**Background**

A university flight-control laboratory studies rocket-shaped aircraft that rise vertically, hover, glide and land again. It needs a small unmanned aircraft with wings, able to take off and land vertically, on which students can test control software. It carries no payload.

**Goals**

- Rise, hover, move off, glide with the lift power off, and land vertically.
- Hover for six minutes on no more than 400 W.
- Take-off mass of 1.9 kg.
- Full thrust of at least 1.7 times the weight.
- Steady glide at 15 m/s or slower, stable in pitch.
- Withstand 20 m/s and a 3 g pull-out.
- Land level at 0.5 m/s on the feet alone, without damage.

**Constraints**

- Three aircraft a year.
- A pointed nose, a round body at most 75 mm across apart from local fairings and attachments, and three tail fins, like the laboratory's rockets.
- At most 1.35 m across and 1.1 m long, ready to fly.
- It uses the laboratory's battery packs: four-cell lithium polymer, 14.8 V, 3.3 Ah, 117 x 50 x 25 mm, 315 g. A pack is changed without tools.
- On the ground, pulling one plug outside the body cuts power to every drive.
- The flight computer's data socket can be reached without dismantling anything. The wing comes off with hand tools.
- Used outdoors on short grass, in dry weather, at 0 to 35 °C.
- Materials, bought parts and outside work cost at most €1,500 per aircraft.
- The maker is a small prototype workshop. It can't lay up fibre composites, and three aircraft a year don't pay for moulds.

## Design

**Lift without a second set of machinery**

Hover uses the most power, so I start there, at the mass limit. 1.9 kg weighs 18.6 N. Four 9-inch propellers sweep 0.164 m², which gives an ideal hover power of 18.6^1.5 / √(2 × 1.225 × 0.164) = 127 W. If 35% of the battery's power reaches the air, that is 363 W. Four 8-inch propellers would need 408 W and miss the limit. Ten-inch ones absorb about 1.7 times the power at the same speed, which calls for a slower, heavier motor. I take 9 x 4.7 propellers on 2216 motors of 920 rpm/V.

The rotors stay fixed and upright. Tilting them would put servos and pivots in the path of the lift. A tail-sitter needs no tilting parts, but at the 1.1 m length limit it would land as a tall post on a small base. A separate cruise motor adds mass that I don't have. So the aircraft moves off by pitching nose-down. The price is that the wing carries little under power and earns its place only in the glide.

Each rotor gives about 10.6 N. The motor makes 0.2 N m at its peak and 0.12 N m continuously. Hover takes about half the full thrust, hence about 0.1 N m.

**A wing that lifts off, arms that stay**

At 15 m/s the flat wing, 1,090 x 194 mm, needs a lift coefficient of 18.6 / (138 × 0.211) = 0.64. A 140 mm chord would need 0.89, with little left before the stall. The wing sits above the body. A mid wing would drive its 21 mm thickness through a 66.4 mm bore, where the equipment has to lie. The high wing instead covers an opening over the flight controller, and comes off with four M4 screws.

The rotors could hang on booms under the wing, but then every motor lead would have to be parted to remove it, and landing forces would pass through it. I run two aluminium tubes straight through the body instead, 550 mm apart, with rotors 298 mm from the centreline. The rear propellers clear the wing's trailing edge by 30 mm in plan.

Landing sizes these 12.7 x 0.7 mm arms. Over 265 mm from the body's bore to the rotor, one arm's stiffness is 3 × 69,000 × 477 / 265³ = 5.3 N/mm. At 2.32 kg, leads included, and 0.5 m/s the four give about 6.4 mm, with 34 N on each foot. The stress is 34 × 265 / 75 = 120 MPa, half the alloy's yield of 240 MPa. Full thrust gives only 37 MPa. The screw that stops each arm from turning runs fore and aft, so its hole lies on the neutral axis.

**Where the pack goes**

The pack doesn't fit under the equipment tray. Even in a 75 mm body, 50 mm of width leaves about 19 mm of height there, and the pack needs 25. I hang it under the front tube, where straps and plug are in reach. That sets the stance: pack, cradle and skid reach 67 mm below the axis, and the feet put the axis at 76.5 mm, so the skid clears the floor by 9.5 mm. The feet are rings sawn from 70 mm laminate tube, which also give a little.

**Shells without moulds**

Carbon shells laid up by an outside firm would be lighter, but their moulds, spread over three aircraft a year, would take most of the €1,500 for each. The workshop can't lay up composites itself. Most round and flat things therefore come from phenolic laminate: two 68 mm body tubes with 0.8 mm walls, the tail's fins and control surfaces of 1.5 mm sheet, and the tray. Nylon tubes would be much more flexible. Sculpted pieces are sintered in PA12, with hollow wing skins of 0.8 mm and ribs. Hot-wired foam would be lighter, but every hatch, hinge and hard point would be handwork.

Nylon isn't stiff enough to carry the wing's bending, so a bought carbon tube, 12 x 10 mm and 1 m long, does. At 3 g and 2.32 kg each half lifts 34 N at 279 mm, and the bolts stand at 41 mm: 34 × 238 / 88 = 92 MPa, where such a tube bears several hundred. Between 20 and 0 °C, 500 mm of nylon shrinks about 1.1 mm. The spar is therefore bonded only at the root ribs and slides in the others.

**Moving the surfaces**

Rudder, elevator and ailerons hang on aramid strips and are worked by 13 g servos. At 20 m/s, with a hinge coefficient of 0.5, the needs are about 0.017, 0.028 and 0.051 N m. The servos give 0.054, 0.054 and 0.088 N m at the hinges in continuous use. The elevator's servo sits near the wing, for balance. Its stall force, 0.18 / 0.016 = 11 N, exceeds the roughly 8 N at which its 2 mm wire buckles over the 426 mm between the ball links, so a fork limits the rod's bow.

**Current, leads and access**

Four motors at about 20 A draw some 80 A at full throttle. The pack feeds an XT90 plug rated for 90 A, which hangs outside and serves as the arming plug. The loop of lead behind it can chafe, so the 80 A fuse sits in the red lead, 8 mm behind the plug. Under the tray it would leave some 350 mm of loop unprotected. Its insulated case takes the place of 60 mm of lead, since a longer loop could reach a propeller. Left loose, plug and case hang below the feet in flight, and the 17 mm case could come to lie under the skid, which clears the floor by only 9.5 mm. A strap must therefore hold the case and the slack up beside the pack, with the plug free to be pulled; the model doesn't have it yet. The leads then enter the belly through a grommet and reach the power board. The speed controllers are tied to the arms, in open air. Servos have their own 5 V regulator, so a stalled servo can't pull down the flight controller. The satellite receiver and compass sit in the nose, ahead of the heavy currents. The front rotors' leads still turn back within 30 mm of them, so the compass is to be tested at full throttle.

The main tube is built first, with the rear arm, coupler, saddle and fins. The loaded tray slides into the coupler, and the front tube slides over the tray. Feet, motors and speed controllers follow, then nose, wing and pack, then the propellers, and the arming plug last. The data socket has its own port in the body's right side. Flight controller and rear plugs are reached with the wing off. The power board needs the nose off, its plugs parted and the front tube drawn away, which I accept for a part that is rarely touched.

**Check against the brief**

- Vertical take-off, hover, moving off and glide: provided for; to be tested in flight.
- Mass, 1.9 kg: missed. I estimate 2.17 kg before leads, which by length and gauge add some 0.15 kg. Printed shells are the price of having no moulds. The wing must be hot-wired foam after all, despite the handwork, with flat winglets, since a hot wire can't cut the curved ones; that takes off about 0.3 of its 0.5 kg. Tail, feet, motor plates and the other printed parts must lose the remaining 0.12 kg, and strength, wing stiffness and balance then have to be worked out again.
- Hover power, 400 W: missed, at about 445 W before leads and 490 W with them. At 1.9 kg it falls to 363 W if 35% of the power does reach the air; to be measured.
- Six minutes: missed. At 490 W this takes 49 Wh, and the pack holds 48.8; keeping the usual fifth back leaves 39 Wh, or 4.8 minutes. At 1.9 kg six minutes take 36.3 Wh, only 7% less than those 39, so the hover is to be timed. A pack at 0 °C gives less, and must be warmed before take-off.
- Thrust, 1.7 times the weight: 42.4 / 22.8 = 1.9 with leads; to be tested.
- Glide at 15 m/s: to be tested. The wing needs a lift coefficient of 0.78 at 2.32 kg, leads included.
- Pitch stability: to be tested. The balance point lies only about 4% of the chord ahead of the neutral point, and the pack has one fixed place; if the margin proves too small, the cradle must move forward.
- 20 m/s and 3 g: the spar and servos meet it by calculation; the foam wing and its joints are to be load-tested.
- Level landing at 0.5 m/s: met by calculation for the arms; feet and joints to be tested. Landing on the feet alone is missed until the fuse's case is strapped up. Nor is the skid's clearance shown: the arms take 6.4 of its 9.5 mm, and the feet's give and the arms' bend inside the body are still to be worked out. If these exceed the other 3.1 mm, the feet must be taller. In harder landings the skid spares the front arm, but the rear one bends on and may take a set.
- Body form: met, with a 68 mm tube and three fins.
- Size: met, at 1,208 mm across and 957 mm long.
- Laboratory's pack, changed without tools: met, with two hook-and-loop straps and one plug.
- One plug cuts every drive: met. Only the pack's own lead and the 8 mm behind the plug lie ahead of the fuse, and chafing there is unprotected; both need a tough sleeve, which isn't in the model yet.
- Data socket and removable wing: met.
- Outdoors, 0 to 35 °C: allowed for in the saddle, but not yet in a foam wing; to be tested.
- Short grass: not shown. The feet can sink in until the skid touches, so the height they need on turf must be settled before release.
- Three a year, without moulds or lay-up: met.
- €1,500: not costed; parts and outside work are still to be priced. Sawn tube, sheet parts, printing and hobby motors and servos serve it.

**Still too heavy**

The model that follows doesn't have the lighter airframe. That holds up its release: at the present weight six minutes of hover would empty the pack, with nothing left to land on. The strap for the fuse's case and the sleeves on the leads ahead of the fuse must be added too before it flies.

design.py (build123d, millimetres) builds the pieces and their assembly, and ends with product, the parts list, where each made piece names the folder of its shop programs. Its other words: bodies: what moves as one, the first standing still; joins: how the copies of a body hold; joints: a tree, each at 0 in the pose drawn; loops: pins that close a linkage; cables: drawn only; order: each copy with the way it comes from, and how far; show: about six seconds of the product at work; yearly: how many are made in a year; spec: the ratings, loads, sizes and flows of such a product; drives: what moves each axis; balances: it walks, flies, swims or balances. Part 1 of 3:

FILE: design.py
"""VTOL fixed-wing drone: a rocket airframe with a high wing and four lift rotors."""
from functools import cache
from math import acos, atan, cos, degrees, hypot, pi, radians, sin, sqrt, tan

from build123d import *

# x runs to the left wing tip, y aft from the nose tip; heights count from the fuselage axis.

SLIP = 0.2  # room a side in printed slip joints and bond lines
LEAD_IN = 0.5
M2_CLEAR, M3_CLEAR, M4_CLEAR = 2.1, 3.4, 4.5
TAPPING_CLEAR, TAPPING_PILOT, SERVO_PILOT = 2.4, 1.7, 1.6  # 2.2 mm tapping screws; 2 mm in the servos' ears
INSERT_D, INSERT_L, BOSS_D = 4, 4, 8  # M3 heat-set inserts

# Fuselage
BODY_R, BODY_WALL = 34, 0.8
BORE_R = BODY_R - BODY_WALL
SPIGOT_R, SPIGOT_L, SHELL = BORE_R - SLIP, 16, 1
NOSE_L, NOSE_TIP_R, NOSE_CURVE = 110, 4, [(23, 35), (BODY_R, 80)]  # Bezier points of the ogive: radius, station
JOINT_Y, TAIL_Y, BODY_L = 358, 900, 956
TAIL_R, TAIL_BLEND, TAIL_VENT_R = 30, 10, 17  # the vent lets warm air and water out
NOSE_SCREWS = [(NOSE_L + SPIGOT_L / 2, angle) for angle in (90, 210, 330)]  # station, angle up from +x
JOINT_SCREWS = [(345, angle) for angle in range(0, 360, 45)]
TAIL_SCREWS = [(TAIL_Y - SPIGOT_L / 2, angle) for angle in (135, 315)]
BOSS_FLOOR_R, INSERT_R = 27, SPIGOT_R - 0.1
COUPLER_HALF, RING_WALL, FINGER_SLIT, CHEEK_FLARE = 24, 1.4, 0.8, 10
STOP_BAND, KEY_W, KEY_L = 2, 4, 5  # both tubes butt on the coupler's band, and its key clocks it in the main tube
PEG_D, PEG_Y, GLUE_HOLE = 4, 492, 2  # the saddle's peg; epoxy is injected round the rear bulkhead
BAY_Y, BAY_OPENING = 430, (76, 38, 5)  # under the wing, over the flight controller and the rear plugs: length, width, corner

# Arms, motor plates and feet
FRONT_Y, REAR_Y, ROTOR_X = 136, 686, 298
ARM_D, ARM_WALL, ARM_HALF = 12.7, 0.7, 273
ARM_SLOT_W, ARM_SLOT_L, ARM_BOLT_X = 3.1, 30, (250, 265)
CLAMP_X, CLAMP_Y, CLAMP_W, CLAMP_WALL, CLAMP_GAP, CLAMP_LUG = 18, 10.5, 14, 2, 2, 5
LOCK_HOLE, LOCK_Y, LOCK_L, LOCK_BOSS = 3.1, -8.5, 20, 9  # the screw through the arm's middle lies fore and aft, on the neutral axis
ACCESS_D = 6.5  # holes in the belly under each arm: two for the clamp screws, and a drain between them
BULKHEAD_HALF, PLUG_L = 8.5, 34
PLATE_T, PLATE_L, PLATE_W, PLATE_CORNER, PLATE_BORE = 3.04, 49, 33, 8, 16
FOOT_D, FOOT_WALL, FOOT_L, FOOT_BOLT_X = 70, 1.2, 48, 17
SEAT_T, SEAT_W, SEAT_WALL = 5, 24, 1.2  # the hollow block between motor plate and foot
LINER_T, LINER_W = 2.5, 14  # clamps the foot's wall from inside
AXIS_Z = FOOT_D + SEAT_T + PLATE_T / 2
COLLAR_FROM, COLLAR_TO, COLLAR_WALL = -13, 38, 0.9
COLLAR_ROWS = [(22, 12, 23, 24), (36, 12, 23, 17), (49, 7, 17.5, 12.5), (62, 3, 13, 10.8)]  # x, middle in y, half length, half height; an XT30 plug passes behind the arm
LEAD_OFFSET = 21  # from an arm to the hole for its leads

# Motor 2216 with cross mount and collet adapter; propeller 9 x 4.7
MOUNT_T, MOUNT_PITCH = 2, 24
MOTOR_R, MOTOR_H, SHAFT_R = 13.95, 32, 1.585
MOTOR_HOLES = [(0, 8), (0, -8), (9.5, 0), (-9.5, 0)]  # 16 and 19 mm pairs, M3
BASE_H, RING_FROM, RING_TO = 7, 7.6, 24
STATOR_R, STATOR_FROM, STATOR_TO, STEM_R = 11, 8, 24, 5
BEARING_R, BEARING_W, BEARING_Z = 3.97, 3.6, (0.5, 21.4)
HUB_Z, HUB_H, HUB_R, STUD_R, STUD_TOP = 36.5, 6, 6.5, 2.5, 54
PROP_PITCH = 119
BLADE_ROWS = [(3.5, 7, 3.4), (14, 12, 3.2), (28, 20, 2.3), (45, 26, 1.9), (65, 26, 1.6), (88, 20, 1.3), (105, 12, 1), (114.3, 4, 0.7)]  # radius, chord, thickness
ROTORS = [("front right", -1, FRONT_Y, 0), ("front left", 1, FRONT_Y, 38), ("rear left", 1, REAR_Y, 112), ("rear right", -1, REAR_Y, 130)]  # side, station, blade angle

# Wing: flat-bottomed section; share of chord, share of thickness
WING_Y, WING_Z, CHORD, WING_T, EDGE_T, SKIN = 348, 49, 194, 21, 1, 0.8
FOIL_UPPER = [(0, 0.29), (0, 0.64), (0.12, 1.3), (0.46, 1.07), (0.66, 0.69)]  # Bezier points from the nose; straight behind
FOIL_LOWER = [(0, 0.29), (0, 0.08), (0.05, 0), (0.14, 0)]
PANEL_L, RIB_T, RIB_X = 525, 1, (0, 41, 120, 200, 279, 352, 425, 496)  # ribs
RIB_WINDOWS = [(21, 10, 20, 9), (86, 10.5, 52, 11)]  # y, z, length, height
SPAR_D, SPAR_BORE, SPAR_L, SPAR_Y, SPAR_Z = 12, 10, 1000, 44, 11
WING_BOLT_X, WING_BOLT_Y, WING_INSERT_D, WING_INSERT_L = 41, (380, 480), 5, 6
WING_LEAD_X, WING_LEAD_Y = 8, 452
BEND_X, BEND_R, CANT = 545, 48, 83
WINGLET_SPIGOT, SPIGOT_WALL = 12, 1.8
BEND_ROWS = [(0, 0, CHORD, WING_T), (20, 4, 190, 20), (40, 18, 178, 17), (60, 39, 162, 13), (CANT, 63, 147, 10)]  # angle, setback, chord, thickness
TIP_RISE, TIP_SETBACK, TIP_CHORD, TIP_T = 93, 157, 110, 5.5
AILERON_FROM, AILERON_TO, AILERON_HINGE, AILERON_RELIEF, END_GAP = 305, 504, 148, 25, 1
HATCH_X, HATCH_Y, HATCH_L, HATCH_W, HATCH_T, HATCH_SCREW = 315, 70.5, 60, 43, 1.2, 25
SADDLE_FROM, SADDLE_TO, PYLON_W, SADDLE_T, CHEEK_L, CHEEK_Z = 360, 506, 44, 4, 30, 3
PYLON_WALL, SADDLE_WEB = 1.6, 4

# Tail: corners as (distance from the axis, station)
FIN_T, FIN_BEVEL = 1.5, 0.45  # fins, rudder and elevators come from one sheet
HINGE_BEVEL, HINGE_GAP = 1, 0.8
FIN_ROOT_Y, FIN_ROOT_END, SURFACE_ROOT = 843, 942, 35.5
FIN_SPAN, FIN_TIP_Y, FIN_TIP_END = 157, 881, 958
STAB_SPAN, STAB_TIP_Y, STAB_TIP_END = 132, 876, 938
RUDDER_HINGE_Y, RUDDER_LEAN, ELEVATOR_HINGE_Y = 908, 7.5, 905
TAB_FROM, TAB_TO, TAB_DEPTH, TAB_FILLET, FIN_SLOT_W = 847, 881, 8, 1, 1.8
FIN_RING_FROM, FIN_RING_TO, FIN_RING_WINDOW = 844.5, 883.5, (29, 17, 4)
JOINER_D, JOINER_HALF, JOINER_LEG, JOINER_R, JOINER_AFT = 1.5, 41, 20, 3, 1.2
STRIP_T, STRIP_W, STRIP_WAIST, RUDDER_STRIP_L, AILERON_STRIP_L = 0.3, 12, 3, 116, 190  # aramid hinge strips

# Servos, horns and pushrods
SERVO_L, SERVO_W, SERVO_UP, SERVO_DOWN, SERVO_NEAR = 22.8, 12.2, 6.8, 15.9, 6.1
SERVO_MID = SERVO_NEAR - SERVO_L / 2
SERVO_EARS, SERVO_EAR_T, SERVO_PITCH, SERVO_HOLE = 32.3, 2.5, 27.8, 2
SERVO_HOLES = [(SERVO_MID + way * SERVO_PITCH / 2, 0) for way in (-1, 1)]
SERVO_COLLAR_TOP, SPLINE_R, SPLINE_TOP, SERVO_LEAD_Z = 10.8, 2.4, 13.8, -11.9
CRANK_R, CRANK_T, CRANK_TOP = 16, 1.5, 15
SERVO_SEAT_R, SERVO_WINDOW, FRAME_LAND = 31.5, (37, 16, 2), 3  # window in the tube: length, width, corner; the frame's bond land round it
RUDDER_SERVO_Y, ELEVATOR_SERVO_Y, AILERON_SERVO_X, AILERON_SERVO_Y = 757, 487, 313, 412
HORN_BASE, HORN_BASE_T, HORN_MID, HORN_T, HORN_H, HORN_AFT, BACKING_T = 15, 1.5, 16, 1.6, 13, 5, 6.6
HORN_SCREWS = [(-4.5, HORN_MID), (4.5, HORN_MID)]
RUDDER_HORN_UP, ELEVATOR_HORN_X = 29, 50
BALL_R, BALL_STAND, BALL_TOP, LINK_L, LINK_THREAD = 2.4, 3.5, 1.9, 17, 9
ROD_D, ROD_THREAD, ROD_GRIP = 2, 12, 7
AILERON_HORN_X = AILERON_SERVO_X + CRANK_TOP - HORN_T / 2
SLEEVE_D, SLEEVE_L, SLEEVE_FROM, GUIDE_Y = 4, 210, 130, 572

# Battery and cradle; with the leads, the pack's place puts the balance point at 30% of the chord, 4% ahead of the neutral point
PACK_Y, PACK_L, PACK_W, PACK_H, PACK_PLAY = 160, 117, 50, 25, 1
CRADLE_TOP, CRADLE_T, CRADLE_END, CRADLE_CHEEK, CRADLE_WINDOW = -36, 1.5, 2, 17, (34, 15, 4)
BOND_W, BOND_L, SKID_W, SKID_GAP = 36, 6, 36, 2  # pads bonded to the tube; the skid under the pack
GRIP_W, GRIP_L, GRIP_T, GRIP_X = 10, 100, 1, 18  # rubber strips over the pack
PACK_TOP = CRADLE_TOP - CRADLE_T - GRIP_T
STRAP_W, STRAP_T, STRAP_PITCH = 16, 1.5, 50
STRAP_Y = [(PACK_L + way * STRAP_PITCH) / 2 for way in (-1, 1)]
XT90_W, XT90_T, XT90_L, XT90_PITCH = 21, 10.2, 10, 11  # each of shell, overlap and shell is XT90_L long

# Tray and electronics
TRAY_FROM, TRAY_TO, TRAY_TOP, TRAY_T, TRAY_W, TRAY_RAIL_W = 148, 446, -6, 1.5, 50, 60
TRAY_SCREW_X, TRAY_SCREW_Y, TONGUE_W, TONGUE_L = 26.5, 329, 20, 30
BEAM_SCREW_X, BEAM_Y, BEAM_H, BEAM_WEB = 10, TRAY_TO - BOSS_D / 2, 8, 2.5  # the coupler's cross beam under the tray's rear end
FORK_W, FORK_JAW, FORK_GRIP, FORK_FLARE, FORK_FLARE_L = 14, 1.8, 6, 4, 8  # takes the tray's tongue
STIFFENER_X, STIFFENER_H, STIFFENER_TAB, STIFFENER_TABS = 22.2, 7, 10, (192, 236, 296, 350, 394, 434)  # ribs along the tray
BOARD_Y, BOARD_L, BOARD_W, BOARD_T, POST_H = 260, 60, 44, 1.6, 8
BOARD_HOLES = [(x, y) for x in (-18, 18) for y in (-26, 26)]
OUTLET_Y, OUTLET_PLUS_X, OUTLET_MINUS_X, OUTLET_D = 25, 3.5, 10.5, 2.15  # wire pads of the speed controllers
INLET_PLUS, INLET_MINUS, INLET_D, BOARD_SOCKET = (-15.5, -7), (-15.5, 9), 3.75, (17.5, 11)
BRANCH_PLUS, BRANCH_MINUS, BRANCH_D = (19, -14.5), (19, -19), 1.15  # wire pads of the servo regulator
BEC_Y, BEC_L, BEC_W, BEC_H = 184, 30, 15, 10  # servo regulator
PILOT_Y, PILOT_W, PILOT_PITCH = 416, 36, 30.5  # flight controller, 30.5 mm standard
PILOT_HOLES = [(x * PILOT_PITCH / 2, y * PILOT_PITCH / 2) for x in (-1, 1) for y in (-1, 1)]
DAMPER_D, DAMPER_H, CUP_D, CUP_THREAD, CUP_FLOOR = 7, 12, 5, 4, 0.6
PILOT_TOP = TRAY_TOP + DAMPER_H + BOARD_T
HEADER_Y, HEADER_T, PIN_PITCH, PLUG_H, PLUG_KEY = 12, 2.5, 2.54, 14, 0.8  # keyed servo header
OUTPUT_X = [(k - 2.5) * PIN_PITCH for k in range(6)]
SOCKET_H, POWER_SOCKET, GPS_SOCKET, RADIO_SOCKET = 4.3, (0, -15), (0, -9), (15, -2)  # latching JST GH sockets
THROTTLE_SOCKETS = {FRONT_Y: (9.5, -8.5), REAR_Y: (14.5, 7.5)}  # on the left; those on the right are mirrored
USB_Y, USB_H, USB_PORT = -2, 3.2, (15, 9, 3)  # USB-C; the port in the tube's right side takes a 12.4 x 6.5 grip: length, height, corner
USB_Z = PILOT_TOP + USB_H / 2
RECEIVER_Y, RECEIVER_L, RECEIVER_W, RECEIVER_H, PAD_T = 366, 25, 14, 6, 2
GPS_Y, GPS_W, GPS_H, SHELF_Z, SHELF_L = 58, 25, 8, -4, 30  # satellite receiver and compass in the nose
SUPPLY_Y, AERIAL_Y = 422, 540
FUSE_CASE, FUSE_STUB = (17, 18, 60), 8  # the MIDI fuse's in-line case: width, height, length; the red lead between arming plug and case
SUPPLY_D, GRIP_Y = 3.4, 332  # the tie that takes the pull of the battery leads

# Speed controllers on the arms, their leads and plugs
ESC_L, ESC_W, ESC_H, ESC_X, ESC_TIE_PITCH, TIE_W, TIE_T = 40, 18, 7, 184, 22, 3.6, 1
PHASE_D, FEED_D, BRANCH_LEAD_D, THROTTLE_D, SIX_CORE_D, SIGNAL_D, SERVO_SUPPLY_D = 2.2, 2.6, 1.8, 1.6, 2.2, 1, 1.3
BULLET_D, BULLET_L, BULLET_X = 4.4, 22, 218
BULLET_R, BULLET_SPREAD = (ARM_D + BULLET_D) / 2 + 0.05, 28
XT30, XT30_PITCH, THROTTLE_PLUG, NOSE_PLUG = (10.2, 5.2, 20), 5, (4.3, 3.2, 12), (9.3, 3.2, 12)  # mated pairs: width, thickness, length
NOSE_BAY_Y, FRONT_PLUG, REAR_PLUG, THROTTLE_AT, NOSE_PLUG_Z = 116, (6.5, 16), (12, 457, 15), (12.5, 11), 18  # where they lie
GROMMETS = {"arm": (18, 14, 23, 1.5, 2), "supply": (18, 14, 23, 1.5, 2), "aerial": (4, 2.5, 6.5, 1, 1.2)}  # hole, bore, flange, groove, flange thickness
FRONT_PORTS = [("arm", FRONT_Y + LEAD_OFFSET, angle) for angle in (0, 180)]
MAIN_PORTS = [("arm", REAR_Y - LEAD_OFFSET, 0), ("arm", REAR_Y - LEAD_OFFSET, 180), ("supply", SUPPLY_Y, 270), ("aerial", AERIAL_Y, 180)]

LOW = (Align.CENTER, Align.CENTER, Align.MIN)
HIGH = (Align.CENTER, Align.CENTER, Align.MAX)
AIR = Pos(0, 0, AXIS_Z)


def radial(y, angle, r):
    """A place round the fuselage axis: its z points outward, its x aft."""
    out = Vector(cos(radians(angle)), 0, sin(radians(angle)))
    return Plane(out * r + Vector(0, y, 0), x_dir=(0, 1, 0), z_dir=out).location


def across(y):
    """The plane across the fuselage at a station; its normal points forward."""
    return Plane.XZ.offset(-y)


def ring(outer, inner, y0, y1, mode=Mode.ADD):
    """A sleeve about the fuselage axis, with lead-ins on its outer rims."""
    lead = min(LEAD_IN, (outer - inner) / 3)
    with BuildSketch() as wall:
        Polygon((inner, y0), (outer - lead, y0), (outer, y0 + lead), (outer, y1 - lead), (outer - lead, y1), (inner, y1), align=None)
    return revolve(wall.sketch, Axis.Y, mode=mode)


def screw_bosses(screws, origin):
    """Bosses inside a spigot, bored for heat-set inserts."""
    with Locations(*[radial(y - origin, angle, BOSS_FLOOR_R) for y, angle in screws]):
        Cylinder(BOSS_D / 2, SPIGOT_R - BOSS_FLOOR_R - 0.5, align=LOW)
        Cylinder(INSERT_D / 2, BODY_R - BOSS_FLOOR_R, align=LOW, mode=Mode.SUBTRACT)


def finger_slits(y0, y1, angles):
    """Parts a spigot into fingers, which give to a tight tube and are drawn out to a wide one by their screws."""
    with Locations(*[radial((y0 + y1) / 2, angle, SPIGOT_R) for angle in angles]):
        Box(y1 - y0, FINGER_SLIT, 2 * RING_WALL + 0.4, mode=Mode.SUBTRACT)


# ---------------------------------------------------------------- fuselage

FRONT_HOLES = [*[(M3_CLEAR, *screw) for screw in NOSE_SCREWS + JOINT_SCREWS], *[(ARM_D + 2 * SLIP, FRONT_Y, angle) for angle in (0, 180)], *[(GROMMETS[kind][0], y, angle) for kind, y, angle in FRONT_PORTS]]
MAIN_HOLES = [*[(M3_CLEAR, *screw) for screw in TAIL_SCREWS], *[(ARM_D + 2 * SLIP, REAR_Y, angle) for angle in (0, 180)], *[(GROMMETS[kind][0], y, angle) for kind, y, angle in MAIN_PORTS], *[(GLUE_HOLE, REAR_Y, angle) for angle in (45, 135, 225, 315)], (PEG_D + SLIP, PEG_Y, 90)]
SERVO_WINDOWS = [(RUDDER_SERVO_Y - SERVO_MID, 90), (ELEVATOR_SERVO_Y + SERVO_MID, 270)]
FIN_SLOTS = [((TAB_FROM + TAB_TO) / 2, angle) for angle in (0, 90, 180)]
CLAMP_SCREWS = [(-CLAMP_X, CLAMP_Y), (CLAMP_X, CLAMP_Y)]
FRONT_ACCESS, REAR_ACCESS = ([(x, station + way * y) for x, y in [(0, 0), *CLAMP_SCREWS]] for station, way in ((FRONT_Y, 1), (REAR_Y, -1)))
FIN_SLOT_L = TAB_TO - TAB_FROM + 2 * TAB_FILLET + FIN_SLOT_W
TRAY_FIXINGS = [(side * x, y) for x, y in ((TRAY_SCREW_X, TRAY_SCREW_Y), (BEAM_SCREW_X, BEAM_Y)) for side in (-1, 1)]
KEY_NOTCH = (2 * KEY_L + 2, KEY_W + SLIP)  # a slot about the main tube's front edge


def make_nose_cone():
    with BuildPart() as nose:
        with BuildSketch():
            with BuildLine():
                Bezier((0, 1), (NOSE_TIP_R, 1), *NOSE_CURVE, (BODY_R, NOSE_L))
                Polyline((BODY_R, NOSE_L), (SPIGOT_R, NOSE_L), (SPIGOT_R, NOSE_L + SPIGOT_L - LEAD_IN), (SPIGOT_R - LEAD_IN / 2, NOSE_L + SPIGOT_L), (SPIGOT_R - SHELL, NOSE_L + SPIGOT_L), (SPIGOT_R - SHELL, NOSE_L - 2), (BODY_R - SHELL, NOSE_L - 4))
                Bezier((BODY_R - SHELL, NOSE_L - 4), *[(r - SHELL - 0.1, y) for r, y in NOSE_CURVE[::-1]], (NOSE_TIP_R - SHELL, 3), (0, 3))
                Line((0, 3), (0, 1))
            make_face()
        revolve(axis=Axis.Y)
        with BuildSketch(Plane.XY.offset(SHELF_Z)):  # shelf for the satellite receiver
            with Locations((0, GPS_Y)):
                Rectangle(2 * BODY_R, SHELF_L)
        shelf = extrude(amount=-SHELL, mode=Mode.PRIVATE)
        with BuildSketch():
            with BuildLine():
                Bezier((0, 2), (NOSE_TIP_R, 2), *[(r - SHELL / 2, y) for r, y in NOSE_CURVE], (BODY_R - SHELL / 2, NOSE_L))
                Polyline((BODY_R - SHELL / 2, NOSE_L), (0, NOSE_L), (0, 2))
            make_face()
        add(shelf & revolve(axis=Axis.Y, mode=Mode.PRIVATE))
        screw_bosses(NOSE_SCREWS, 0)
        finger_slits(NOSE_L + 2, NOSE_L + SPIGOT_L, range(15, 360, 30))
    return nose.part


def drilled_tube(start, end, holes, access):
    with BuildPart() as tube:
        with BuildSketch(Plane.XZ):
            Circle(BODY_R)
            Circle(BORE_R, mode=Mode.SUBTRACT)
        extrude(amount=start - end)
        for d, y, angle in holes:
            with Locations(radial(y - start, angle, BODY_R)):
                Cylinder(d / 2, 8, mode=Mode.SUBTRACT)
        with Locations(*[(x, y - start) for x, y in access]):
            Cylinder(ACCESS_D / 2, BODY_R + 1, align=HIGH, mode=Mode.SUBTRACT)
    return tube.part


def make_front_tube():
    return drilled_tube(NOSE_L, JOINT_Y - STOP_BAND, FRONT_HOLES, FRONT_ACCESS)


def make_main_tube():
    with BuildPart() as tube:
        add(drilled_tube(JOINT_Y, TAIL_Y, MAIN_HOLES, REAR_ACCESS))
        with BuildSketch(Plane(radial(BAY_Y - JOINT_Y, 90, BODY_R))):
            RectangleRounded(*BAY_OPENING)
        extrude(amount=10, both=True, mode=Mode.SUBTRACT)
        with BuildSketch(*[Plane(radial(y - JOINT_Y, angle, BODY_R)) for y, angle in SERVO_WINDOWS]):
            RectangleRounded(*SERVO_WINDOW)
        extrude(amount=4, both=True, mode=Mode.SUBTRACT)
        with BuildSketch(*[Plane(radial(y - JOINT_Y, angle, BODY_R)) for y, angle in FIN_SLOTS]):
            SlotOverall(FIN_SLOT_L, FIN_SLOT_W)
        extrude(amount=4, both=True, mode=Mode.SUBTRACT)
        with BuildSketch(Plane(radial(0, 270, BODY_R))):
            SlotOverall(*KEY_NOTCH)
        extrude(amount=4, both=True, mode=Mode.SUBTRACT)
        with BuildSketch(Plane.YZ):
            with Locations((PILOT_Y + USB_Y - JOINT_Y, USB_Z)):
                RectangleRounded(*USB_PORT)
        extrude(amount=-BODY_R, mode=Mode.SUBTRACT)
    return tube.part


def make_coupler():  # joins the tubes, and carries the tray on both sides of the flight controller
    under, lug_y, beam_y, cheek_end = TRAY_TOP - TRAY_T, TRAY_SCREW_Y - JOINT_Y, BEAM_Y - JOINT_Y, TRAY_TO - JOINT_Y + 1
    slot_w, slot_h, hanging = TRAY_RAIL_W + 4 * SLIP, TRAY_T + 2 * SLIP, (Align.CENTER, Align.MAX)
    with BuildPart() as coupler:
        with BuildSketch(Plane.YZ):  # cross beam of T section, with a ramp for the tray
            with Locations((beam_y, under)):
                Polygon((BOSS_D / 2, 0), (-BOSS_D / 2, 0), (-BOSS_D / 2 - 3, -1.5), (BOSS_D / 2, -1.5), align=None)
                Rectangle(BEAM_WEB, BEAM_H, align=hanging)
        extrude(amount=BODY_R, both=True)
        with Locations((-BEAM_SCREW_X, beam_y, under), (BEAM_SCREW_X, beam_y, under)):
            Cylinder(BOSS_D / 2 - 0.1, BEAM_H, align=HIGH)
        with Locations(Plane.XZ):
            Cylinder(SPIGOT_R - LEAD_IN, 4 * beam_y, mode=Mode.INTERSECT)
        with BuildSketch(across(COUPLER_HALF)):  # rails
            with Locations(*[(side * (TRAY_RAIL_W / 2 + 1), TRAY_TOP - TRAY_T / 2) for side in (-1, 1)]):
                Rectangle(8, TRAY_T + 3.4)
            Circle(SPIGOT_R - LEAD_IN, mode=Mode.INTERSECT)
        extrude(amount=2 * COUPLER_HALF)
        with BuildSketch(across(5 - COUPLER_HALF)):  # lugs for the tray screws
            with Locations(*[(side * (TRAY_SCREW_X + 1), under - INSERT_L / 2) for side in (-1, 1)]):
                Rectangle(BOSS_D + 2, INSERT_L)
            Circle(SPIGOT_R - LEAD_IN, mode=Mode.INTERSECT)
        extrude(amount=5 - COUPLER_HALF - lug_y + BOSS_D / 2)
        with BuildSketch(Plane.YZ):  # the sleeve runs on aft as two cheeks, bonded along the tube's sides and flared at their roots
            low, flared = under - BEAM_H - 1, COUPLER_HALF + 2 * CHEEK_FLARE
            chamfer(Rectangle(2 * COUPLER_HALF, 2 * BODY_R).vertices().group_by(Axis.X)[-1], 2)  # lead-in at crown and belly
            Polygon((COUPLER_HALF, CHEEK_FLARE), (COUPLER_HALF, low - CHEEK_FLARE), (flared, low), (cheek_end, low), (cheek_end, 0), (flared, 0), align=None)
        side_view = extrude(amount=BODY_R, both=True, mode=Mode.PRIVATE)
        add(side_view & ring(SPIGOT_R, SPIGOT_R - RING_WALL, -COUPLER_HALF, cheek_end, Mode.PRIVATE))
        with BuildSketch(across(KEY_L)):
            Circle(BODY_R)
            Circle(SPIGOT_R - LEAD_IN, mode=Mode.SUBTRACT)
        band = extrude(amount=KEY_L + STOP_BAND, mode=Mode.PRIVATE)
        with BuildSketch(Plane(radial(0, 270, BODY_R))):
            SlotOverall(2 * KEY_L - SLIP, KEY_W)
        add(band & extrude(amount=2, both=True, mode=Mode.PRIVATE))  # key
        add(split(band, Plane.XZ, mode=Mode.PRIVATE))  # stop band
        screw_bosses(JOINT_SCREWS, JOINT_Y)
        finger_slits(-COUPLER_HALF, -STOP_BAND - 1, [angle + 22.5 for _, angle in JOINT_SCREWS])
        with BuildSketch(Plane.YZ):  # the tray's slot, with a lead-in
            with Locations((0, under)):
                Polygon((-COUPLER_HALF, 0), (COUPLER_HALF, 0), (COUPLER_HALF, slot_h), (3 - COUPLER_HALF, slot_h), (-COUPLER_HALF, slot_h + LEAD_IN), align=None)
        extrude(amount=slot_w / 2, both=True, mode=Mode.SUBTRACT)
        with Locations(*[(x, y - JOINT_Y, under) for x, y in TRAY_FIXINGS]):
            Cylinder(INSERT_D / 2, BEAM_H, align=HIGH, mode=Mode.SUBTRACT)
    return coupler.part


def make_tail_cone():
    length = BODY_L - TAIL_Y
    with BuildPart() as cone:
        with BuildSketch() as wall:
            with BuildLine():
                TangentArc((BODY_R, 0), (TAIL_R, length), tangent=(0, 1))
                Polyline((TAIL_R, length), (0, length), (0, 0), (BODY_R, 0))
            make_face()
            fillet(wall.vertices().group_by(Axis.Y)[-1].sort_by(Axis.X)[-1], TAIL_BLEND)
        revolve(axis=Axis.Y)
        with BuildSketch() as room:
            with BuildLine():
                TangentArc((BODY_R - SHELL, 3), (TAIL_R - SHELL, length - SHELL), tangent=(0, 1))
                Polyline((TAIL_R - SHELL, length - SHELL), (0, length - SHELL), (0, 0), (SPIGOT_R - SHELL, 0), (SPIGOT_R - SHELL, 1.5), (BODY_R - SHELL, 3))
            make_face()
            fillet(room.vertices().group_by(Axis.Y)[-1].sort_by(Axis.X)[-1], TAIL_BLEND - SHELL)
        revolve(axis=Axis.Y, mode=Mode.SUBTRACT)
        ring(SPIGOT_R, SPIGOT_R - SHELL, -SPIGOT_L, 1)
        with BuildSketch(across(length)):
            Circle(TAIL_VENT_R)
        extrude(amount=3, mode=Mode.SUBTRACT)
        with BuildSketch(Plane.YZ):  # slots that pass over the elevator joiner
            with Locations((ELEVATOR_HINGE_Y + JOINER_AFT - TAIL_Y - SPIGOT_L, 0)):
                SlotCenterToCenter(2 * SPIGOT_L, 3.6)
        extrude(amount=BODY_R + 1, both=True, mode=Mode.SUBTRACT)
        screw_bosses(TAIL_SCREWS, TAIL_Y)
        finger_slits(-SPIGOT_L, -2, range(0, 360, 30))
    return cone.part


def make_fin_ring():  # holds the three fin tabs, which key it to the tube's slots
    length = FIN_RING_TO - FIN_RING_FROM
    with BuildPart() as holder:
        ring(SPIGOT_R, SPIGOT_R - 1, 0, length)
        with BuildSketch(*[Plane(radial(length / 2, angle, SPIGOT_R)) for angle in (45, 135, 225, 270, 315)]):  # windows
            RectangleRounded(*FIN_RING_WINDOW)
        extrude(amount=3, both=True, mode=Mode.SUBTRACT)
        with Locations(*[radial(length / 2, angle, BODY_R - TAB_DEPTH) for _, angle in FIN_SLOTS]):
            Box(length, FIN_T + 2.6, TAB_DEPTH - 1.6, align=LOW)
        with Locations(*[radial(y - FIN_RING_FROM, angle, BODY_R - TAB_DEPTH) for y, angle in FIN_SLOTS]):
            Box(TAB_TO - TAB_FROM + 2 * TAB_FILLET, FIN_SLOT_W, TAB_DEPTH, align=LOW, mode=Mode.SUBTRACT)
    return holder.part


def make_saddle():  # bonded with elastic polyurethane, since nylon grows more than the tube
    length, top = SADDLE_TO - SADDLE_FROM, Plane.XY.offset(WING_Z)
    bolts = [(side * WING_BOLT_X, y - SADDLE_FROM) for side in (-1, 1) for y in WING_BOLT_Y]
    with BuildPart() as saddle:
        with BuildSketch(top):  # pylon
            with Locations((0, length / 2)):
                RectangleRounded(PYLON_W, length, 16)
        extrude(amount=-30)
        with BuildSketch(top):
            with Locations((0, length / 2)):
                RectangleRounded(PYLON_W - 2 * PYLON_WALL, length - 2 * PYLON_WALL, 16 - PYLON_WALL)
        extrude(amount=-30, mode=Mode.SUBTRACT)
        for y in WING_BOLT_Y:  # cross beams of T section under the wing bolts
            with BuildSketch(top):
                with Locations((0, y - SADDLE_FROM)):
                    SlotCenterToCenter(2 * WING_BOLT_X, 14)
            extrude(amount=-SADDLE_T)
            with BuildSketch(across(y - SADDLE_FROM)):
                Polygon((-PYLON_W / 2, 22), (PYLON_W / 2, 22), (WING_BOLT_X - 5, WING_Z - SADDLE_T), (5 - WING_BOLT_X, WING_Z - SADDLE_T), align=None)
            extrude(amount=SADDLE_WEB / 2, both=True)
        with BuildSketch(Plane.YZ) as cheek:  # the bonded skirt runs down the tube's sides in front
            Polygon((0, CHEEK_Z), (CHEEK_L, CHEEK_Z), (CHEEK_L + 8, 22), (length, 22), (length, 40), (0, 40), align=None)
        skirt = extrude(amount=BODY_R + 2, both=True, mode=Mode.PRIVATE)
        with Locations(across(length / 2)):
            skirt &= Cylinder(BODY_R + SLIP + 1, length, mode=Mode.PRIVATE)
        with BuildSketch(Plane(radial(BAY_Y - SADDLE_FROM, 90, BODY_R))):
            RectangleRounded(*BAY_OPENING)
        skirt -= extrude(amount=10, both=True, mode=Mode.PRIVATE)
        add(skirt)
        with Locations(across(length / 2)):
            Cylinder(BODY_R + SLIP, length + 2, mode=Mode.SUBTRACT)
        with Locations(radial(PEG_Y - SADDLE_FROM, 90, BORE_R)):  # the peg sets the wing level and in its place
            Cylinder(PEG_D / 2, BODY_WALL + 0.8, align=LOW)
            Cone(PEG_D / 2 - LEAD_IN, PEG_D / 2, LEAD_IN, align=HIGH)
        with Locations(top), Locations(*bolts):
            Hole(M4_CLEAR / 2, SADDLE_T)
    return saddle.part


def make_grommet(kind):
    """Drawn as it lies in the curved tube wall; the origin is on the tube's outside."""
    hole, bore, flange, groove, lip = GROMMETS[kind]
    with BuildPart() as grommet:
        for inner in (BODY_R, BODY_R - groove - lip):
            with Locations(Plane.YZ.shift_origin((0, 0, -BODY_R))):
                Cylinder(inner + lip, 2 * flange)
                Cylinder(inner, 2 * flange, mode=Mode.SUBTRACT)
        Cylinder(flange / 2, 16, mode=Mode.INTERSECT)
        with Locations(Plane.YZ.shift_origin((0, 0, -BODY_R))):
            wall = Cylinder(BODY_R, 2 * flange, mode=Mode.PRIVATE) - Cylinder(BODY_R - groove, 2 * flange, mode=Mode.PRIVATE)
        add(wall & Cylinder(hole / 2, 16, mode=Mode.PRIVATE))
        Cylinder(bore / 2, 16, mode=Mode.SUBTRACT)
    return grommet.part


# ---------------------------------------------------------------- arms and feet

LUG_Z = CLAMP_GAP / 2 + CLAMP_LUG
LOCK_AXIS = Rot(-90, 0, 0)  # its z runs along the arm screw, from the head toward the fork
LOCK_SEAT = Pos(0, LOCK_Y, 0) * LOCK_AXIS


def make_arm_bulkhead():  # two slit collars squeeze the arm, and a screw through its middle keeps it from turning
    bore = ARM_D / 2 + SLIP / 2
    with BuildPart() as bulkhead:
        with Locations(Plane.YZ):
            Cylinder(bore + CLAMP_WALL, 2 * BODY_R, rotation=(0, 0, 90))
        with Locations(*[(x, y + BOSS_D / 2) for x, y in CLAMP_SCREWS]):  # lugs
            Box(CLAMP_W, CLAMP_Y, 2 * LUG_Z, align=(Align.CENTER, Align.MAX, Align.CENTER))
        with Locations(LOCK_SEAT):
            Cylinder(LOCK_BOSS / 2, LOCK_L, align=LOW)
        with BuildSketch(Plane.YZ.shift_origin((0, TRAY_FROM - FRONT_Y, TRAY_TOP - TRAY_T / 2))):  # flared fork for the tray's tongue
            gap, root, mouth = TRAY_T / 2 + SLIP, FRONT_Y + 2 - TRAY_FROM, FORK_GRIP + FORK_FLARE_L
            with BuildLine():
                Polyline((root, 0), (root, gap + FORK_JAW), (FORK_GRIP, gap + FORK_JAW), (mouth, gap + FORK_FLARE + FORK_JAW), (mouth, gap + FORK_FLARE), (FORK_GRIP, gap), (-1, gap), (-1, 0))
                mirror(about=Plane.XZ)
            make_face()
        extrude(amount=FORK_W / 2, both=True)
        with Locations((0, TRAY_FROM - FRONT_Y + FORK_GRIP, TRAY_TOP - TRAY_T / 2)):  # the upper lip is parted, to let the arm screw's insert in
            Box(ACCESS_D, 2 * FORK_FLARE_L, BODY_R, align=(Align.CENTER, Align.MIN, Align.MIN), mode=Mode.SUBTRACT)
        with Locations(Plane.XZ):
            Cylinder(SPIGOT_R - LEAD_IN, 2 * BODY_R, mode=Mode.INTERSECT)
        ring(SPIGOT_R, SPIGOT_R - SHELL, -BULKHEAD_HALF, BULKHEAD_HALF)
        with Locations(Plane.YZ):
            Cylinder(bore, 2 * BODY_R, mode=Mode.SUBTRACT)
        with Locations(*CLAMP_SCREWS):  # slit, cuts that free the lower jaw, and the screw's holes
            Box(CLAMP_W + 2, 2 * CLAMP_Y, CLAMP_GAP, mode=Mode.SUBTRACT)
            with Locations((0, 0, CLAMP_GAP / 2)), GridLocations(CLAMP_W + 1, 1, 2, 1):
                Box(1, 4 * CLAMP_Y, 2 * LUG_Z, align=HIGH, mode=Mode.SUBTRACT)
        with Locations(LOCK_AXIS, *CLAMP_SCREWS):
            Cylinder(M3_CLEAR / 2, BODY_R, align=HIGH, mode=Mode.SUBTRACT)
            Cylinder(INSERT_D / 2, BODY_R, align=LOW, mode=Mode.SUBTRACT)
        with Locations((0, 0, -BODY_R), *[(x, y, z) for x, y in CLAMP_SCREWS for z in (BODY_R, -BODY_R)]):  # drain, and ways to the clamp screws and their inserts
            Cylinder(ACCESS_D / 2, BODY_R, mode=Mode.SUBTRACT)
    return bulkhead.part


def make_arm_collar():
    with BuildPart() as collar:
        ring(BODY_R + SLIP + COLLAR_WALL, BODY_R - 1, COLLAR_FROM, COLLAR_TO)
        for wall, mode in ((0, Mode.ADD), (COLLAR_WALL + 0.3, Mode.SUBTRACT)):
            for side in (-1, 1):
                for x, y, half_l, half_h in COLLAR_ROWS:
                    with BuildSketch(Plane.YZ.offset(side * (x + wall / 4))):
                        with Locations((y, 0)):
                            Ellipse(half_l - wall, half_h - wall)
                loft(mode=mode)
        with Locations(Plane.XZ):
            Cylinder(BODY_R + SLIP, 4 * COLLAR_TO, mode=Mode.SUBTRACT)
        with Locations((0, 0), *CLAMP_SCREWS):
            Cylinder(ACCESS_D / 2, BODY_R + 2, align=HIGH, mode=Mode.SUBTRACT)
        with Locations((0, PACK_Y - BOND_L / 2 - SLIP - FRONT_Y, -BODY_R)):  # the notch locates the battery cradle
            Box(BOND_W + 2 * SLIP, COLLAR_TO, 16, align=(Align.CENTER, Align.MIN, Align.CENTER), mode=Mode.SUBTRACT)
    return collar.part


def make_arm():
    with BuildPart() as arm:
        with BuildSketch(Plane.YZ):
            Circle(ARM_D / 2)
            Circle(ARM_D / 2 - ARM_WALL, mode=Mode.SUBTRACT)
        extrude(amount=ARM_HALF, both=True)
        with Locations((-ARM_HALF, 0), (ARM_HALF, 0)):
            Box(2 * ARM_SLOT_L, 2 * ARM_D, ARM_SLOT_W, mode=Mode.SUBTRACT)
        with Locations(*[(side * x, 0) for side in (-1, 1) for x in ARM_BOLT_X]):
            Hole(M3_CLEAR / 2)
        with Locations(LOCK_AXIS):
            Hole(LOCK_HOLE / 2)
    return arm.part


def make_arm_plug():  # bedded in epoxy, so that the cross bolts clamp through solid stuff; origin at the arm's end
    with BuildPart() as plug:
        with BuildSketch(Plane.YZ):
            Circle(ARM_D / 2 - ARM_WALL - SLIP)
        extrude(amount=-PLUG_L)
        chamfer(plug.edges().group_by(Axis.X)[0], LEAD_IN)
        Box(2 * ARM_SLOT_L, ARM_D, ARM_SLOT_W, mode=Mode.SUBTRACT)
        with Locations(*[(x - ARM_HALF, 0) for x in ARM_BOLT_X]):
            Hole(M3_CLEAR / 2)
    return plug.part


MOUNT_HOLES = [(x * MOUNT_PITCH / 2, y * MOUNT_PITCH / 2) for x in (-1, 1) for y in (-1, 1)]
PLATE_BOLTS = [(x, 0) for x in (-FOOT_BOLT_X, FOOT_BOLT_X, *[x - ROTOR_X for x in ARM_BOLT_X])]


def make_motor_plate():
    neck = ARM_HALF - ROTOR_X
    with BuildPart() as plate:
        with BuildSketch() as outline:
            with BuildLine():
                Polyline((neck - ARM_SLOT_L + LEAD_IN, 0), (neck - ARM_SLOT_L + LEAD_IN, ARM_D / 2), (neck - 2, ARM_D / 2), (-MOUNT_PITCH / 2 - 4, PLATE_W / 2), (PLATE_L / 2, PLATE_W / 2), (PLATE_L / 2, 0))
                mirror(about=Plane.XZ)
            make_face()
            fillet(outline.vertices().filter_by(lambda v: abs(v.Y) > 1 and v.X > neck - 3), PLATE_CORNER)
            fillet(outline.vertices().filter_by(lambda v: abs(v.Y) > 1 and v.X < neck - 20), 1.5)
            Circle(PLATE_BORE / 2, mode=Mode.SUBTRACT)
            with Locations(*PLATE_BOLTS):
                Circle(M3_CLEAR / 2, mode=Mode.SUBTRACT)
            with Locations(*MOUNT_HOLES):
                Circle(1.5, mode=Mode.SUBTRACT)  # tapped M3
        extrude(amount=PLATE_T)
    return plate.part


def make_foot():
    with BuildPart() as foot:
        with BuildSketch(Plane.YZ):
            Circle(FOOT_D / 2)
            Circle(FOOT_D / 2 - FOOT_WALL, mode=Mode.SUBTRACT)
        extrude(amount=FOOT_L / 2, both=True)
        with Locations((-FOOT_BOLT_X, 0, FOOT_D / 2), (FOOT_BOLT_X, 0, FOOT_D / 2)):
            Hole(M3_CLEAR / 2, 4)
    return foot.part


FOOT_BOLTS = [(side * FOOT_BOLT_X, 0) for side in (-1, 1)]


def make_foot_seat():  # origin on the foot's crown
    with BuildPart() as seat:
        with BuildSketch(Plane.XY.offset(SEAT_T)):
            RectangleRounded(FOOT_L, SEAT_W, 4)
            with GridLocations(FOOT_L / 2 - SEAT_WALL / 2, SEAT_W / 2 - SEAT_WALL / 2, 2, 2):
                RectangleRounded((FOOT_L - 3 * SEAT_WALL) / 2, (SEAT_W - 3 * SEAT_WALL) / 2, 3, mode=Mode.SUBTRACT)
            with Locations(*FOOT_BOLTS):
                Circle(BOSS_D / 2)
                Circle(M3_CLEAR / 2, mode=Mode.SUBTRACT)
        extrude(amount=-2 * SEAT_T)
        with Locations(Plane.YZ.shift_origin((0, 0, -FOOT_D / 2))):
            Cylinder(FOOT_D / 2, 2 * FOOT_L, mode=Mode.SUBTRACT)
        with Locations(*[(x, y, SEAT_T) for x, y in MOUNT_HOLES]):  # room for the tips of the motor mount's screws
            Hole(M4_CLEAR / 2, 1)
    return seat.part


def make_foot_liner():  # origin on its flat face, where the nuts bear
    bore = FOOT_D / 2 - FOOT_WALL
    with BuildPart() as liner:
        with BuildSketch():
            RectangleRounded(FOOT_L - 2, LINER_W, 2)
            with Locations(*FOOT_BOLTS):
                Circle(M3_CLEAR / 2, mode=Mode.SUBTRACT)
        extrude(amount=LINER_T + 1)
        with Locations(Plane.YZ.shift_origin((0, 0, LINER_T - bore))):
            Cylinder(bore, 2 * FOOT_L, mode=Mode.INTERSECT)
    return liner.part


# ---------------------------------------------------------------- motors and propellers (bought)

def turned(*profile, mode=Mode.ADD):
    """Revolves a (radius, z) outline about z."""
    with BuildSketch(Plane.XZ) as outline:
        Polygon(*profile, align=None)
    revolve(outline.sketch, Axis.Z, mode=mode)


def make_cross_mount():
    with BuildPart() as mount:
        with BuildSketch():
            Circle(13.5)
            for angle in (45, 135):
                SlotCenterToCenter(MOUNT_PITCH * sqrt(2), 7, rotation=angle)
            Circle(3.6, mode=Mode.SUBTRACT)
            with Locations(*MOUNT_HOLES):
                Circle(1.6, mode=Mode.SUBTRACT)
        extrude(amount=-MOUNT_T)
        with Locations(*[Location((x, y, -MOUNT_T), (180, 0, 0)) for x, y in MOTOR_HOLES]):
            CounterSinkHole(1.6, 3.4, MOUNT_T, 90)
    return mount.part


def make_motor_base():
    with BuildPart() as base:
        turned((BEARING_R, 0), (12, 0), (MOTOR_R, 3), (MOTOR_R, BASE_H), (MOTOR_R - 1, BASE_H), (MOTOR_R - 1, 5), (STEM_R, 5), (STEM_R, BEARING_Z[1] + BEARING_W), (BEARING_R, BEARING_Z[1] + BEARING_W), (BEARING_R, BEARING_Z[1]), (3, BEARING_Z[1]), (3, BEARING_Z[0] + BEARING_W), (BEARING_R, BEARING_Z[0] + BEARING_W))
        with Locations(*MOTOR_HOLES):
            Cylinder(1.5, 5, align=LOW, mode=Mode.SUBTRACT)
        with PolarLocations(9, 4, 45):  # vents
            Cylinder(2.2, 5, align=LOW, mode=Mode.SUBTRACT)
    return base.part


def make_motor_stator():  # twelve wound teeth
    with BuildPart() as stator:
        with BuildSketch(Plane.XY.offset(STATOR_FROM)):
            Circle(STATOR_R)
            Circle(STATOR_R - 0.8, mode=Mode.SUBTRACT)
            with PolarLocations(STATOR_R, 12, 15):
                Rectangle(3, 1.4, mode=Mode.SUBTRACT)
            Circle(STEM_R + 1.2)
            Circle(STEM_R, mode=Mode.SUBTRACT)
        extrude(amount=STATOR_TO - STATOR_FROM)
        with Locations((0, 0, (STATOR_FROM + STATOR_TO) / 2)), PolarLocations(8.2, 12):
            Box(4.4, 2.9, STATOR_TO - STATOR_FROM + 3)
    return stator.part


def make_motor_bearing():  # 3.17 x 7.94, shielded
    with BuildPart() as bearing:
        bore = SHAFT_R + 0.015
        turned((bore, 0), (2.2, 0), (2.2, 0.3), (3.3, 0.3), (3.3, 0), (BEARING_R, 0), (BEARING_R, BEARING_W), (3.3, BEARING_W), (3.3, BEARING_W - 0.3), (2.2, BEARING_W - 0.3), (2.2, BEARING_W), (bore, BEARING_W))
    return bearing.part


def make_motor_ring():  # steel flux ring with fourteen magnets
    with BuildPart() as flux:
        with BuildSketch(Plane.XY.offset(RING_FROM)):
            Circle(MOTOR_R)
            Circle(MOTOR_R - 1, mode=Mode.SUBTRACT)
            with PolarLocations(STATOR_R + 1.25, 14):
                Rectangle(1.9, 4.2)
        extrude(amount=RING_TO - RING_FROM)
    return flux.part


def make_motor_cap():
    with BuildPart() as cap:
        turned((MOTOR_R - 1.2, RING_TO), (MOTOR_R, RING_TO), (MOTOR_R, RING_TO + 3.5), (10.5, MOTOR_H - 1.5), (4.5, MOTOR_H - 1), (4.5, MOTOR_H), (SHAFT_R, MOTOR_H), (SHAFT_R, RING_TO + 1.1), (2.2, RING_TO + 1.1), (4, RING_TO + 4.5), (10, RING_TO + 4.5), (MOTOR_R - 1.2, RING_TO + 2.8))
        with Locations((0, 0, MOTOR_H)), PolarLocations(8.3, 5):
            Hole(2.5, 5)
    return cap.part


def make_motor_shaft():  # with its circlip under the lower bearing
    with BuildPart() as shaft:
        turned((0, -1.2), (SHAFT_R, -1.2), (SHAFT_R, -0.1), (2.8, -0.1), (2.8, 0.4), (SHAFT_R, 0.4), (SHAFT_R, HUB_Z + 5), (0, HUB_Z + 5))
    return shaft.part


def make_collet():
    with BuildPart() as collet:
        turned((SHAFT_R, MOTOR_H + 0.3), (3.6, MOTOR_H + 0.3), (STUD_R, HUB_Z - 0.5), (STUD_R, STUD_TOP - 0.5), (STUD_R - 0.5, STUD_TOP), (0, STUD_TOP), (0, HUB_Z + 6), (SHAFT_R, HUB_Z + 6))
        with Locations((0, 0, MOTOR_H)):
            Box(0.5, 8, 8, align=LOW, mode=Mode.SUBTRACT)
    return collet.part


def make_drive_washer():
    with BuildPart() as washer:
        turned((3.6, MOTOR_H + 0.3), (5, MOTOR_H + 0.3), (5, HUB_Z - 2), (HUB_R, HUB_Z - 1.5), (HUB_R, HUB_Z), (STUD_R + 0.05, HUB_Z), (STUD_R, HUB_Z - 0.5))
    return washer.part


def blade_section(chord, thick):
    """Cambered, with its round edge toward +x."""
    nose, tail = (0.45 * chord, 0), (-0.55 * chord, 0)
    with BuildSketch() as section:
        with BuildLine():
            Bezier(nose, (nose[0], 0.9 * thick), (-0.1 * chord, 1.1 * thick), (tail[0], 0.3))
            Line((tail[0], 0.3), tail)
            Bezier(tail, (-0.1 * chord, -0.1 * thick), (nose[0], -0.6 * thick), nose)
        make_face()
    return section.face()


@cache
def make_propeller(hand):
    """hand 1 lifts when it turns anticlockwise seen from above, -1 clockwise."""
    with BuildPart() as propeller:
        for r, chord, thick in BLADE_ROWS:
            pitch = min(degrees(atan(PROP_PITCH / (2 * pi * r))), 18 + r / 2)
            with BuildSketch(Plane.YZ.offset(r)):
                with Locations((0, HUB_H / 2)):
                    add(blade_section(chord, thick), rotation=pitch)
        blade = loft(mode=Mode.PRIVATE)
        Cylinder(HUB_R, HUB_H, align=LOW, rotation=(0, 0, 90))
        with PolarLocations(0, 2):
            add(blade)
        Hole(STUD_R + 0.05)
    return propeller.part if hand > 0 else mirror(propeller.part, Plane.XZ)


# ---------------------------------------------------------------- wing

def foil_curves(chord, thick):
    return [Edge.make_bezier(*[(s * chord, t * thick) for s, t in points]) for points in (FOIL_UPPER, FOIL_LOWER)]


def aerofoil(chord, thick):
    """The section with its nose at x = 0 and its flat underside on y = 0."""
    upper, lower = foil_curves(chord, thick)
    with BuildSketch() as section:
        with BuildLine():
            add([upper, lower])
            Polyline(lower @ 1, (chord, 0), (chord, EDGE_T), upper @ 1)
        make_face()
    return section.face()


def upper_skin(y, chord=CHORD, thick=WING_T):
    """The section's thickness over its straight rear part."""
    s, t = FOIL_UPPER[-1]
    return EDGE_T + (t * thick - EDGE_T) * (chord - y) / (chord - s * chord)

def foil_room(chord, thick, wall, start, end):
    """What lies inside the skin, between two shares of the chord."""
    back = end * chord
    with BuildSketch() as room:
        with BuildLine():
            sides = []
            for curve, turn in zip(foil_curves(chord, thick), (-90, 90)):
                first = start * chord / curve.length
                steps = [first + (1 - first) * (k / 14) ** 2 for k in range(15)]
                sides.append(Spline([curve @ u + (curve % u).rotate(Axis.Z, turn) * wall for u in steps]))
            Line(sides[0] @ 0, sides[1] @ 0)
            Polyline(sides[1] @ 1, (back, wall), (back, upper_skin(back, chord, thick) - wall), sides[0] @ 1)
        make_face()
    return room.face()


def wing_room(wall, end):
    return foil_room(CHORD, WING_T, wall, 0.005, end)


@cache
def make_wing_panel_left():
    cut_y, spar = AILERON_HINGE - HINGE_GAP / 2, Plane.YZ.shift_origin((0, SPAR_Y, SPAR_Z))
    cut_x, cut_l = (AILERON_FROM + AILERON_TO) / 2, AILERON_TO - AILERON_FROM + 2 * END_GAP
    behind = (Align.CENTER, Align.MIN, Align.CENTER)
    with BuildPart() as room:  # the bays between ribs, spar blocks and the aileron's web
        extrude(Plane.YZ.offset(RIB_T) * wing_room(SKIN, 0.955), PANEL_L, dir=(1, 0, 0))
        with Locations(*[(x + RIB_T / 2, 0, 0) for x in RIB_X[1:]]):
            Box(RIB_T, 2 * CHORD, 4 * WING_T, mode=Mode.SUBTRACT)
        with Locations(*[spar.offset(x + RIB_T / 2 + 1 * (x == 0)) for x in RIB_X]):
            Box(SPAR_D + 5, 2 * WING_T, 3, mode=Mode.SUBTRACT)
        with Locations((cut_x, cut_y - RIB_T, 0)):
            Box(cut_l + 2 * RIB_T, CHORD, 4 * WING_T, align=behind, mode=Mode.SUBTRACT)
        with Locations(*[(WING_BOLT_X, y - WING_Y, 0) for y in WING_BOLT_Y]):  # hardpoints
            Cylinder(5, 10, align=LOW, mode=Mode.SUBTRACT)
        with Locations((HATCH_X, HATCH_Y, 0)):
            Box(HATCH_L + 3, HATCH_W + 3, 2 * HATCH_T, align=LOW, mode=Mode.SUBTRACT)
            with Locations((-HATCH_SCREW, 0), (HATCH_SCREW, 0)):
                Cylinder(3, 7.5, align=LOW, mode=Mode.SUBTRACT)
    with BuildPart() as panel:
        extrude(Plane.YZ * aerofoil(CHORD, WING_T), PANEL_L, dir=(1, 0, 0))
        add(room.part, mode=Mode.SUBTRACT)
        with BuildSketch(Plane.YZ):
            for y, z, length, height in RIB_WINDOWS:
                with Locations((y, z)):
                    SlotOverall(length, height)
            with Locations((SPAR_Y, SPAR_Z)):
                Circle(SPAR_D / 2 + SLIP)
        extrude(amount=PANEL_L, mode=Mode.SUBTRACT)
        with Locations((cut_x, cut_y, 0)):
            Box(cut_l, CHORD, 4 * WING_T, align=behind, mode=Mode.SUBTRACT)
        with Locations((HATCH_X, HATCH_Y, 0)):
            Box(HATCH_L + 3 * SLIP, HATCH_W + 3 * SLIP, 2 * HATCH_T, mode=Mode.SUBTRACT)
            Box(HATCH_L - 18, HATCH_W - 4, 6, mode=Mode.SUBTRACT)
            with Locations((-HATCH_SCREW, 0), (HATCH_SCREW, 0)):
                Cylinder(TAPPING_PILOT / 2, 16, mode=Mode.SUBTRACT)
        with Locations(*[(WING_BOLT_X, y - WING_Y, 0) for y in WING_BOLT_Y]):
            Cylinder(WING_INSERT_D / 2, 2 * (WING_INSERT_L + 2.5), mode=Mode.SUBTRACT)
        with Locations((WING_LEAD_X, WING_LEAD_Y - WING_Y, 0)):
            Box(9, 9, 4, mode=Mode.SUBTRACT)  # passes the servo plug
    return panel.part


def make_wing_panel_right():
    return mirror(make_wing_panel_left(), Plane.YZ)


def bend_plane(angle, setback, rise=0):
    """Where a winglet section lies: round the bend by an angle, then on along the blade."""
    a = radians(angle)
    along = Vector(cos(a), 0, sin(a))
    return Plane(Vector(BEND_X - PANEL_L + BEND_R * sin(a), setback, BEND_R * (1 - cos(a))) + along * rise, x_dir=(0, 1, 0), z_dir=along)


def winglet_room(chord, thick):
    return foil_room(chord, thick, SKIN + 0.05, 0.03, 1 - 0.85 / thick)


@cache
def make_winglet_left():
    with BuildPart() as winglet:
        for section, short, mode in ((aerofoil, 0, Mode.ADD), (winglet_room, 3, Mode.SUBTRACT)):
            bend = [bend_plane(angle, setback) * section(chord, thick) for angle, setback, chord, thick in BEND_ROWS]
            extrude(bend[0], BEND_X - PANEL_L - short / 2, dir=(-1, 0, 0), mode=mode)
            loft(bend, mode=mode)
            loft([bend[-1], bend_plane(CANT, TIP_SETBACK - short, TIP_RISE - short) * section(TIP_CHORD, TIP_T)], mode=mode)
        extrude(Plane.YZ.offset(1) * wing_room(SKIN + SLIP, 0.7), WINGLET_SPIGOT + 1, dir=(-1, 0, 0))  # bonded into the panel
        extrude(Plane.YZ * foil_room(CHORD, WING_T, SKIN + SLIP + SPIGOT_WALL, 0.03, 0.69), WINGLET_SPIGOT, dir=(-1, 0, 0), mode=Mode.SUBTRACT)
        with BuildSketch(Plane.YZ):
            with Locations((0.35 * CHORD, 9.5)):
                SlotOverall(0.48 * CHORD, 11)
        extrude(amount=3, mode=Mode.SUBTRACT)
    return winglet.part


def make_winglet_right():
    return mirror(make_winglet_left(), Plane.YZ)


def make_spar():  # carbon tube, bonded in the root ribs; the other ribs slide on it as the nylon warms
    with BuildPart() as spar:
        with Locations(Plane.YZ):
            Cylinder(SPAR_D / 2, SPAR_L)
            Cylinder(SPAR_BORE / 2, SPAR_L, mode=Mode.SUBTRACT)
    return spar.part


@cache
def make_aileron_left():  # origin under the hinge line at the inner end
    front, back, length = HINGE_GAP / 2, CHORD - AILERON_HINGE, AILERON_TO - AILERON_FROM
    high, horn = upper_skin(AILERON_HINGE + front), AILERON_HORN_X - AILERON_FROM
    with BuildPart() as aileron:
        with BuildSketch(Plane.YZ) as section:
            Polygon((front, high), (front, high - 1), (front + (high - 1) * tan(radians(AILERON_RELIEF)), 0), (back, 0), (back, EDGE_T), align=None)
        extrude(amount=length)
        with BuildSketch(Plane.YZ):
            add(section.sketch_local)
            offset(amount=-SKIN, kind=Kind.INTERSECTION)
            Rectangle(2 * (back - 8), 4 * WING_T, mode=Mode.INTERSECT)
        extrude(amount=length, mode=Mode.SUBTRACT)
        with BuildSketch(Plane.YZ.offset(horn)):  # solid under the horn
            add(section.sketch_local)
        extrude(amount=HORN_BASE / 2, both=True)
        with Locations(*[(horn + x, y, 0) for x, y in HORN_SCREWS]):
            Cylinder(TAPPING_PILOT / 2, 6, align=LOW, mode=Mode.SUBTRACT)
    return aileron.part


def make_aileron_right():
    return mirror(make_aileron_left(), Plane.YZ)


@cache
def make_servo_hatch_left():
    x, y = AILERON_SERVO_X - HATCH_X, AILERON_SERVO_Y - WING_Y - HATCH_Y
    with BuildPart() as hatch:
        with BuildSketch():
            RectangleRounded(HATCH_L, HATCH_W, 2)
            with Locations((-HATCH_SCREW, 0), (HATCH_SCREW, 0)):
                Circle(TAPPING_CLEAR / 2, mode=Mode.SUBTRACT)
            with Locations((x + CRANK_TOP - CRANK_T / 2, y)):
                SlotOverall(21, 4, rotation=90, mode=Mode.SUBTRACT)
        extrude(amount=HATCH_T)
        with Locations(*[(x - 3, y - along, HATCH_T) for along, _ in SERVO_HOLES]):  # posts for the servo's ears
            Box(6, 4.6, SERVO_W - 2, align=LOW)
            with Locations(Plane.YZ.shift_origin((0, 0, SERVO_W / 2))):
                Cylinder(SERVO_PILOT / 2, 6, mode=Mode.SUBTRACT)
    return hatch.part


def make_servo_hatch_right():
    return mirror(make_servo_hatch_left(), Plane.YZ)


# ---------------------------------------------------------------- tail
# The plates lie flat: x from the fuselage axis, y from FIN_ROOT_Y, z through the middle of the plate.

def rudder_hinge(x):
    return RUDDER_HINGE_Y - FIN_ROOT_Y + (x - BODY_R) * tan(radians(RUDDER_LEAN))


def elevator_hinge(x):
    return ELEVATOR_HINGE_Y - FIN_ROOT_Y


def fixed_corners(span, tip_y, hinge):
    """Root and tip of the leading edge, then tip and root at the hinge."""
    return [(BODY_R, 0), (span, tip_y - FIN_ROOT_Y), (span, hinge(span) - HINGE_GAP / 2), (BODY_R, hinge(BODY_R) - HINGE_GAP / 2)]


def moving_corners(span, tip_end, hinge):
    """Root and tip at the hinge, then tip and root of the trailing edge."""
    return [(SURFACE_ROOT, hinge(SURFACE_ROOT) + HINGE_GAP / 2), (span, hinge(span) + HINGE_GAP / 2), (span, tip_end - FIN_ROOT_Y), (SURFACE_ROOT, FIN_ROOT_END - FIN_ROOT_Y)]


FIN, STABILISER = fixed_corners(FIN_SPAN, FIN_TIP_Y, rudder_hinge), fixed_corners(STAB_SPAN, STAB_TIP_Y, elevator_hinge)
RUDDER, ELEVATOR = moving_corners(FIN_SPAN, FIN_TIP_END, rudder_hinge), moving_corners(STAB_SPAN, STAB_TIP_END, elevator_hinge)
RUDDER_HORN = Pos(BODY_R, rudder_hinge(BODY_R), -FIN_T / 2) * Rot(0, 0, RUDDER_LEAN) * Pos(RUDDER_HORN_UP, 0, 0) * Rot(0, 180, 0)
ELEVATOR_HORN = Pos(ELEVATOR_HORN_X, elevator_hinge(0), -FIN_T / 2) * Rot(0, 180, 0)


def fixed_bevels(corners):
    """(start, end, size, faces): 1 is the upper face, -1 the lower."""
    return [(*corners[:2], FIN_BEVEL, (1, -1))]


def moving_bevels(corners):
    return [(*corners[:2], HINGE_BEVEL, (-1,)), (*corners[2:], FIN_BEVEL, (1, -1))]


def fixed_outline(corners):
    tab = [(BODY_R, TAB_TO), (BODY_R - TAB_DEPTH, TAB_TO), (BODY_R - TAB_DEPTH, TAB_FROM), (BODY_R, TAB_FROM)]
    with BuildSketch() as outline:
        Polygon(*corners, *[(x, y - FIN_ROOT_Y) for x, y in tab], align=None)
        fillet(outline.vertices().filter_by(lambda v: v.X < BODY_R + 1 and TAB_FROM - 1 < v.Y + FIN_ROOT_Y < TAB_TO + 1), TAB_FILLET)
    return outline.face()


def rudder_outline():
    with BuildSketch() as outline:
        Polygon(*RUDDER, align=None)
    return outline.face()
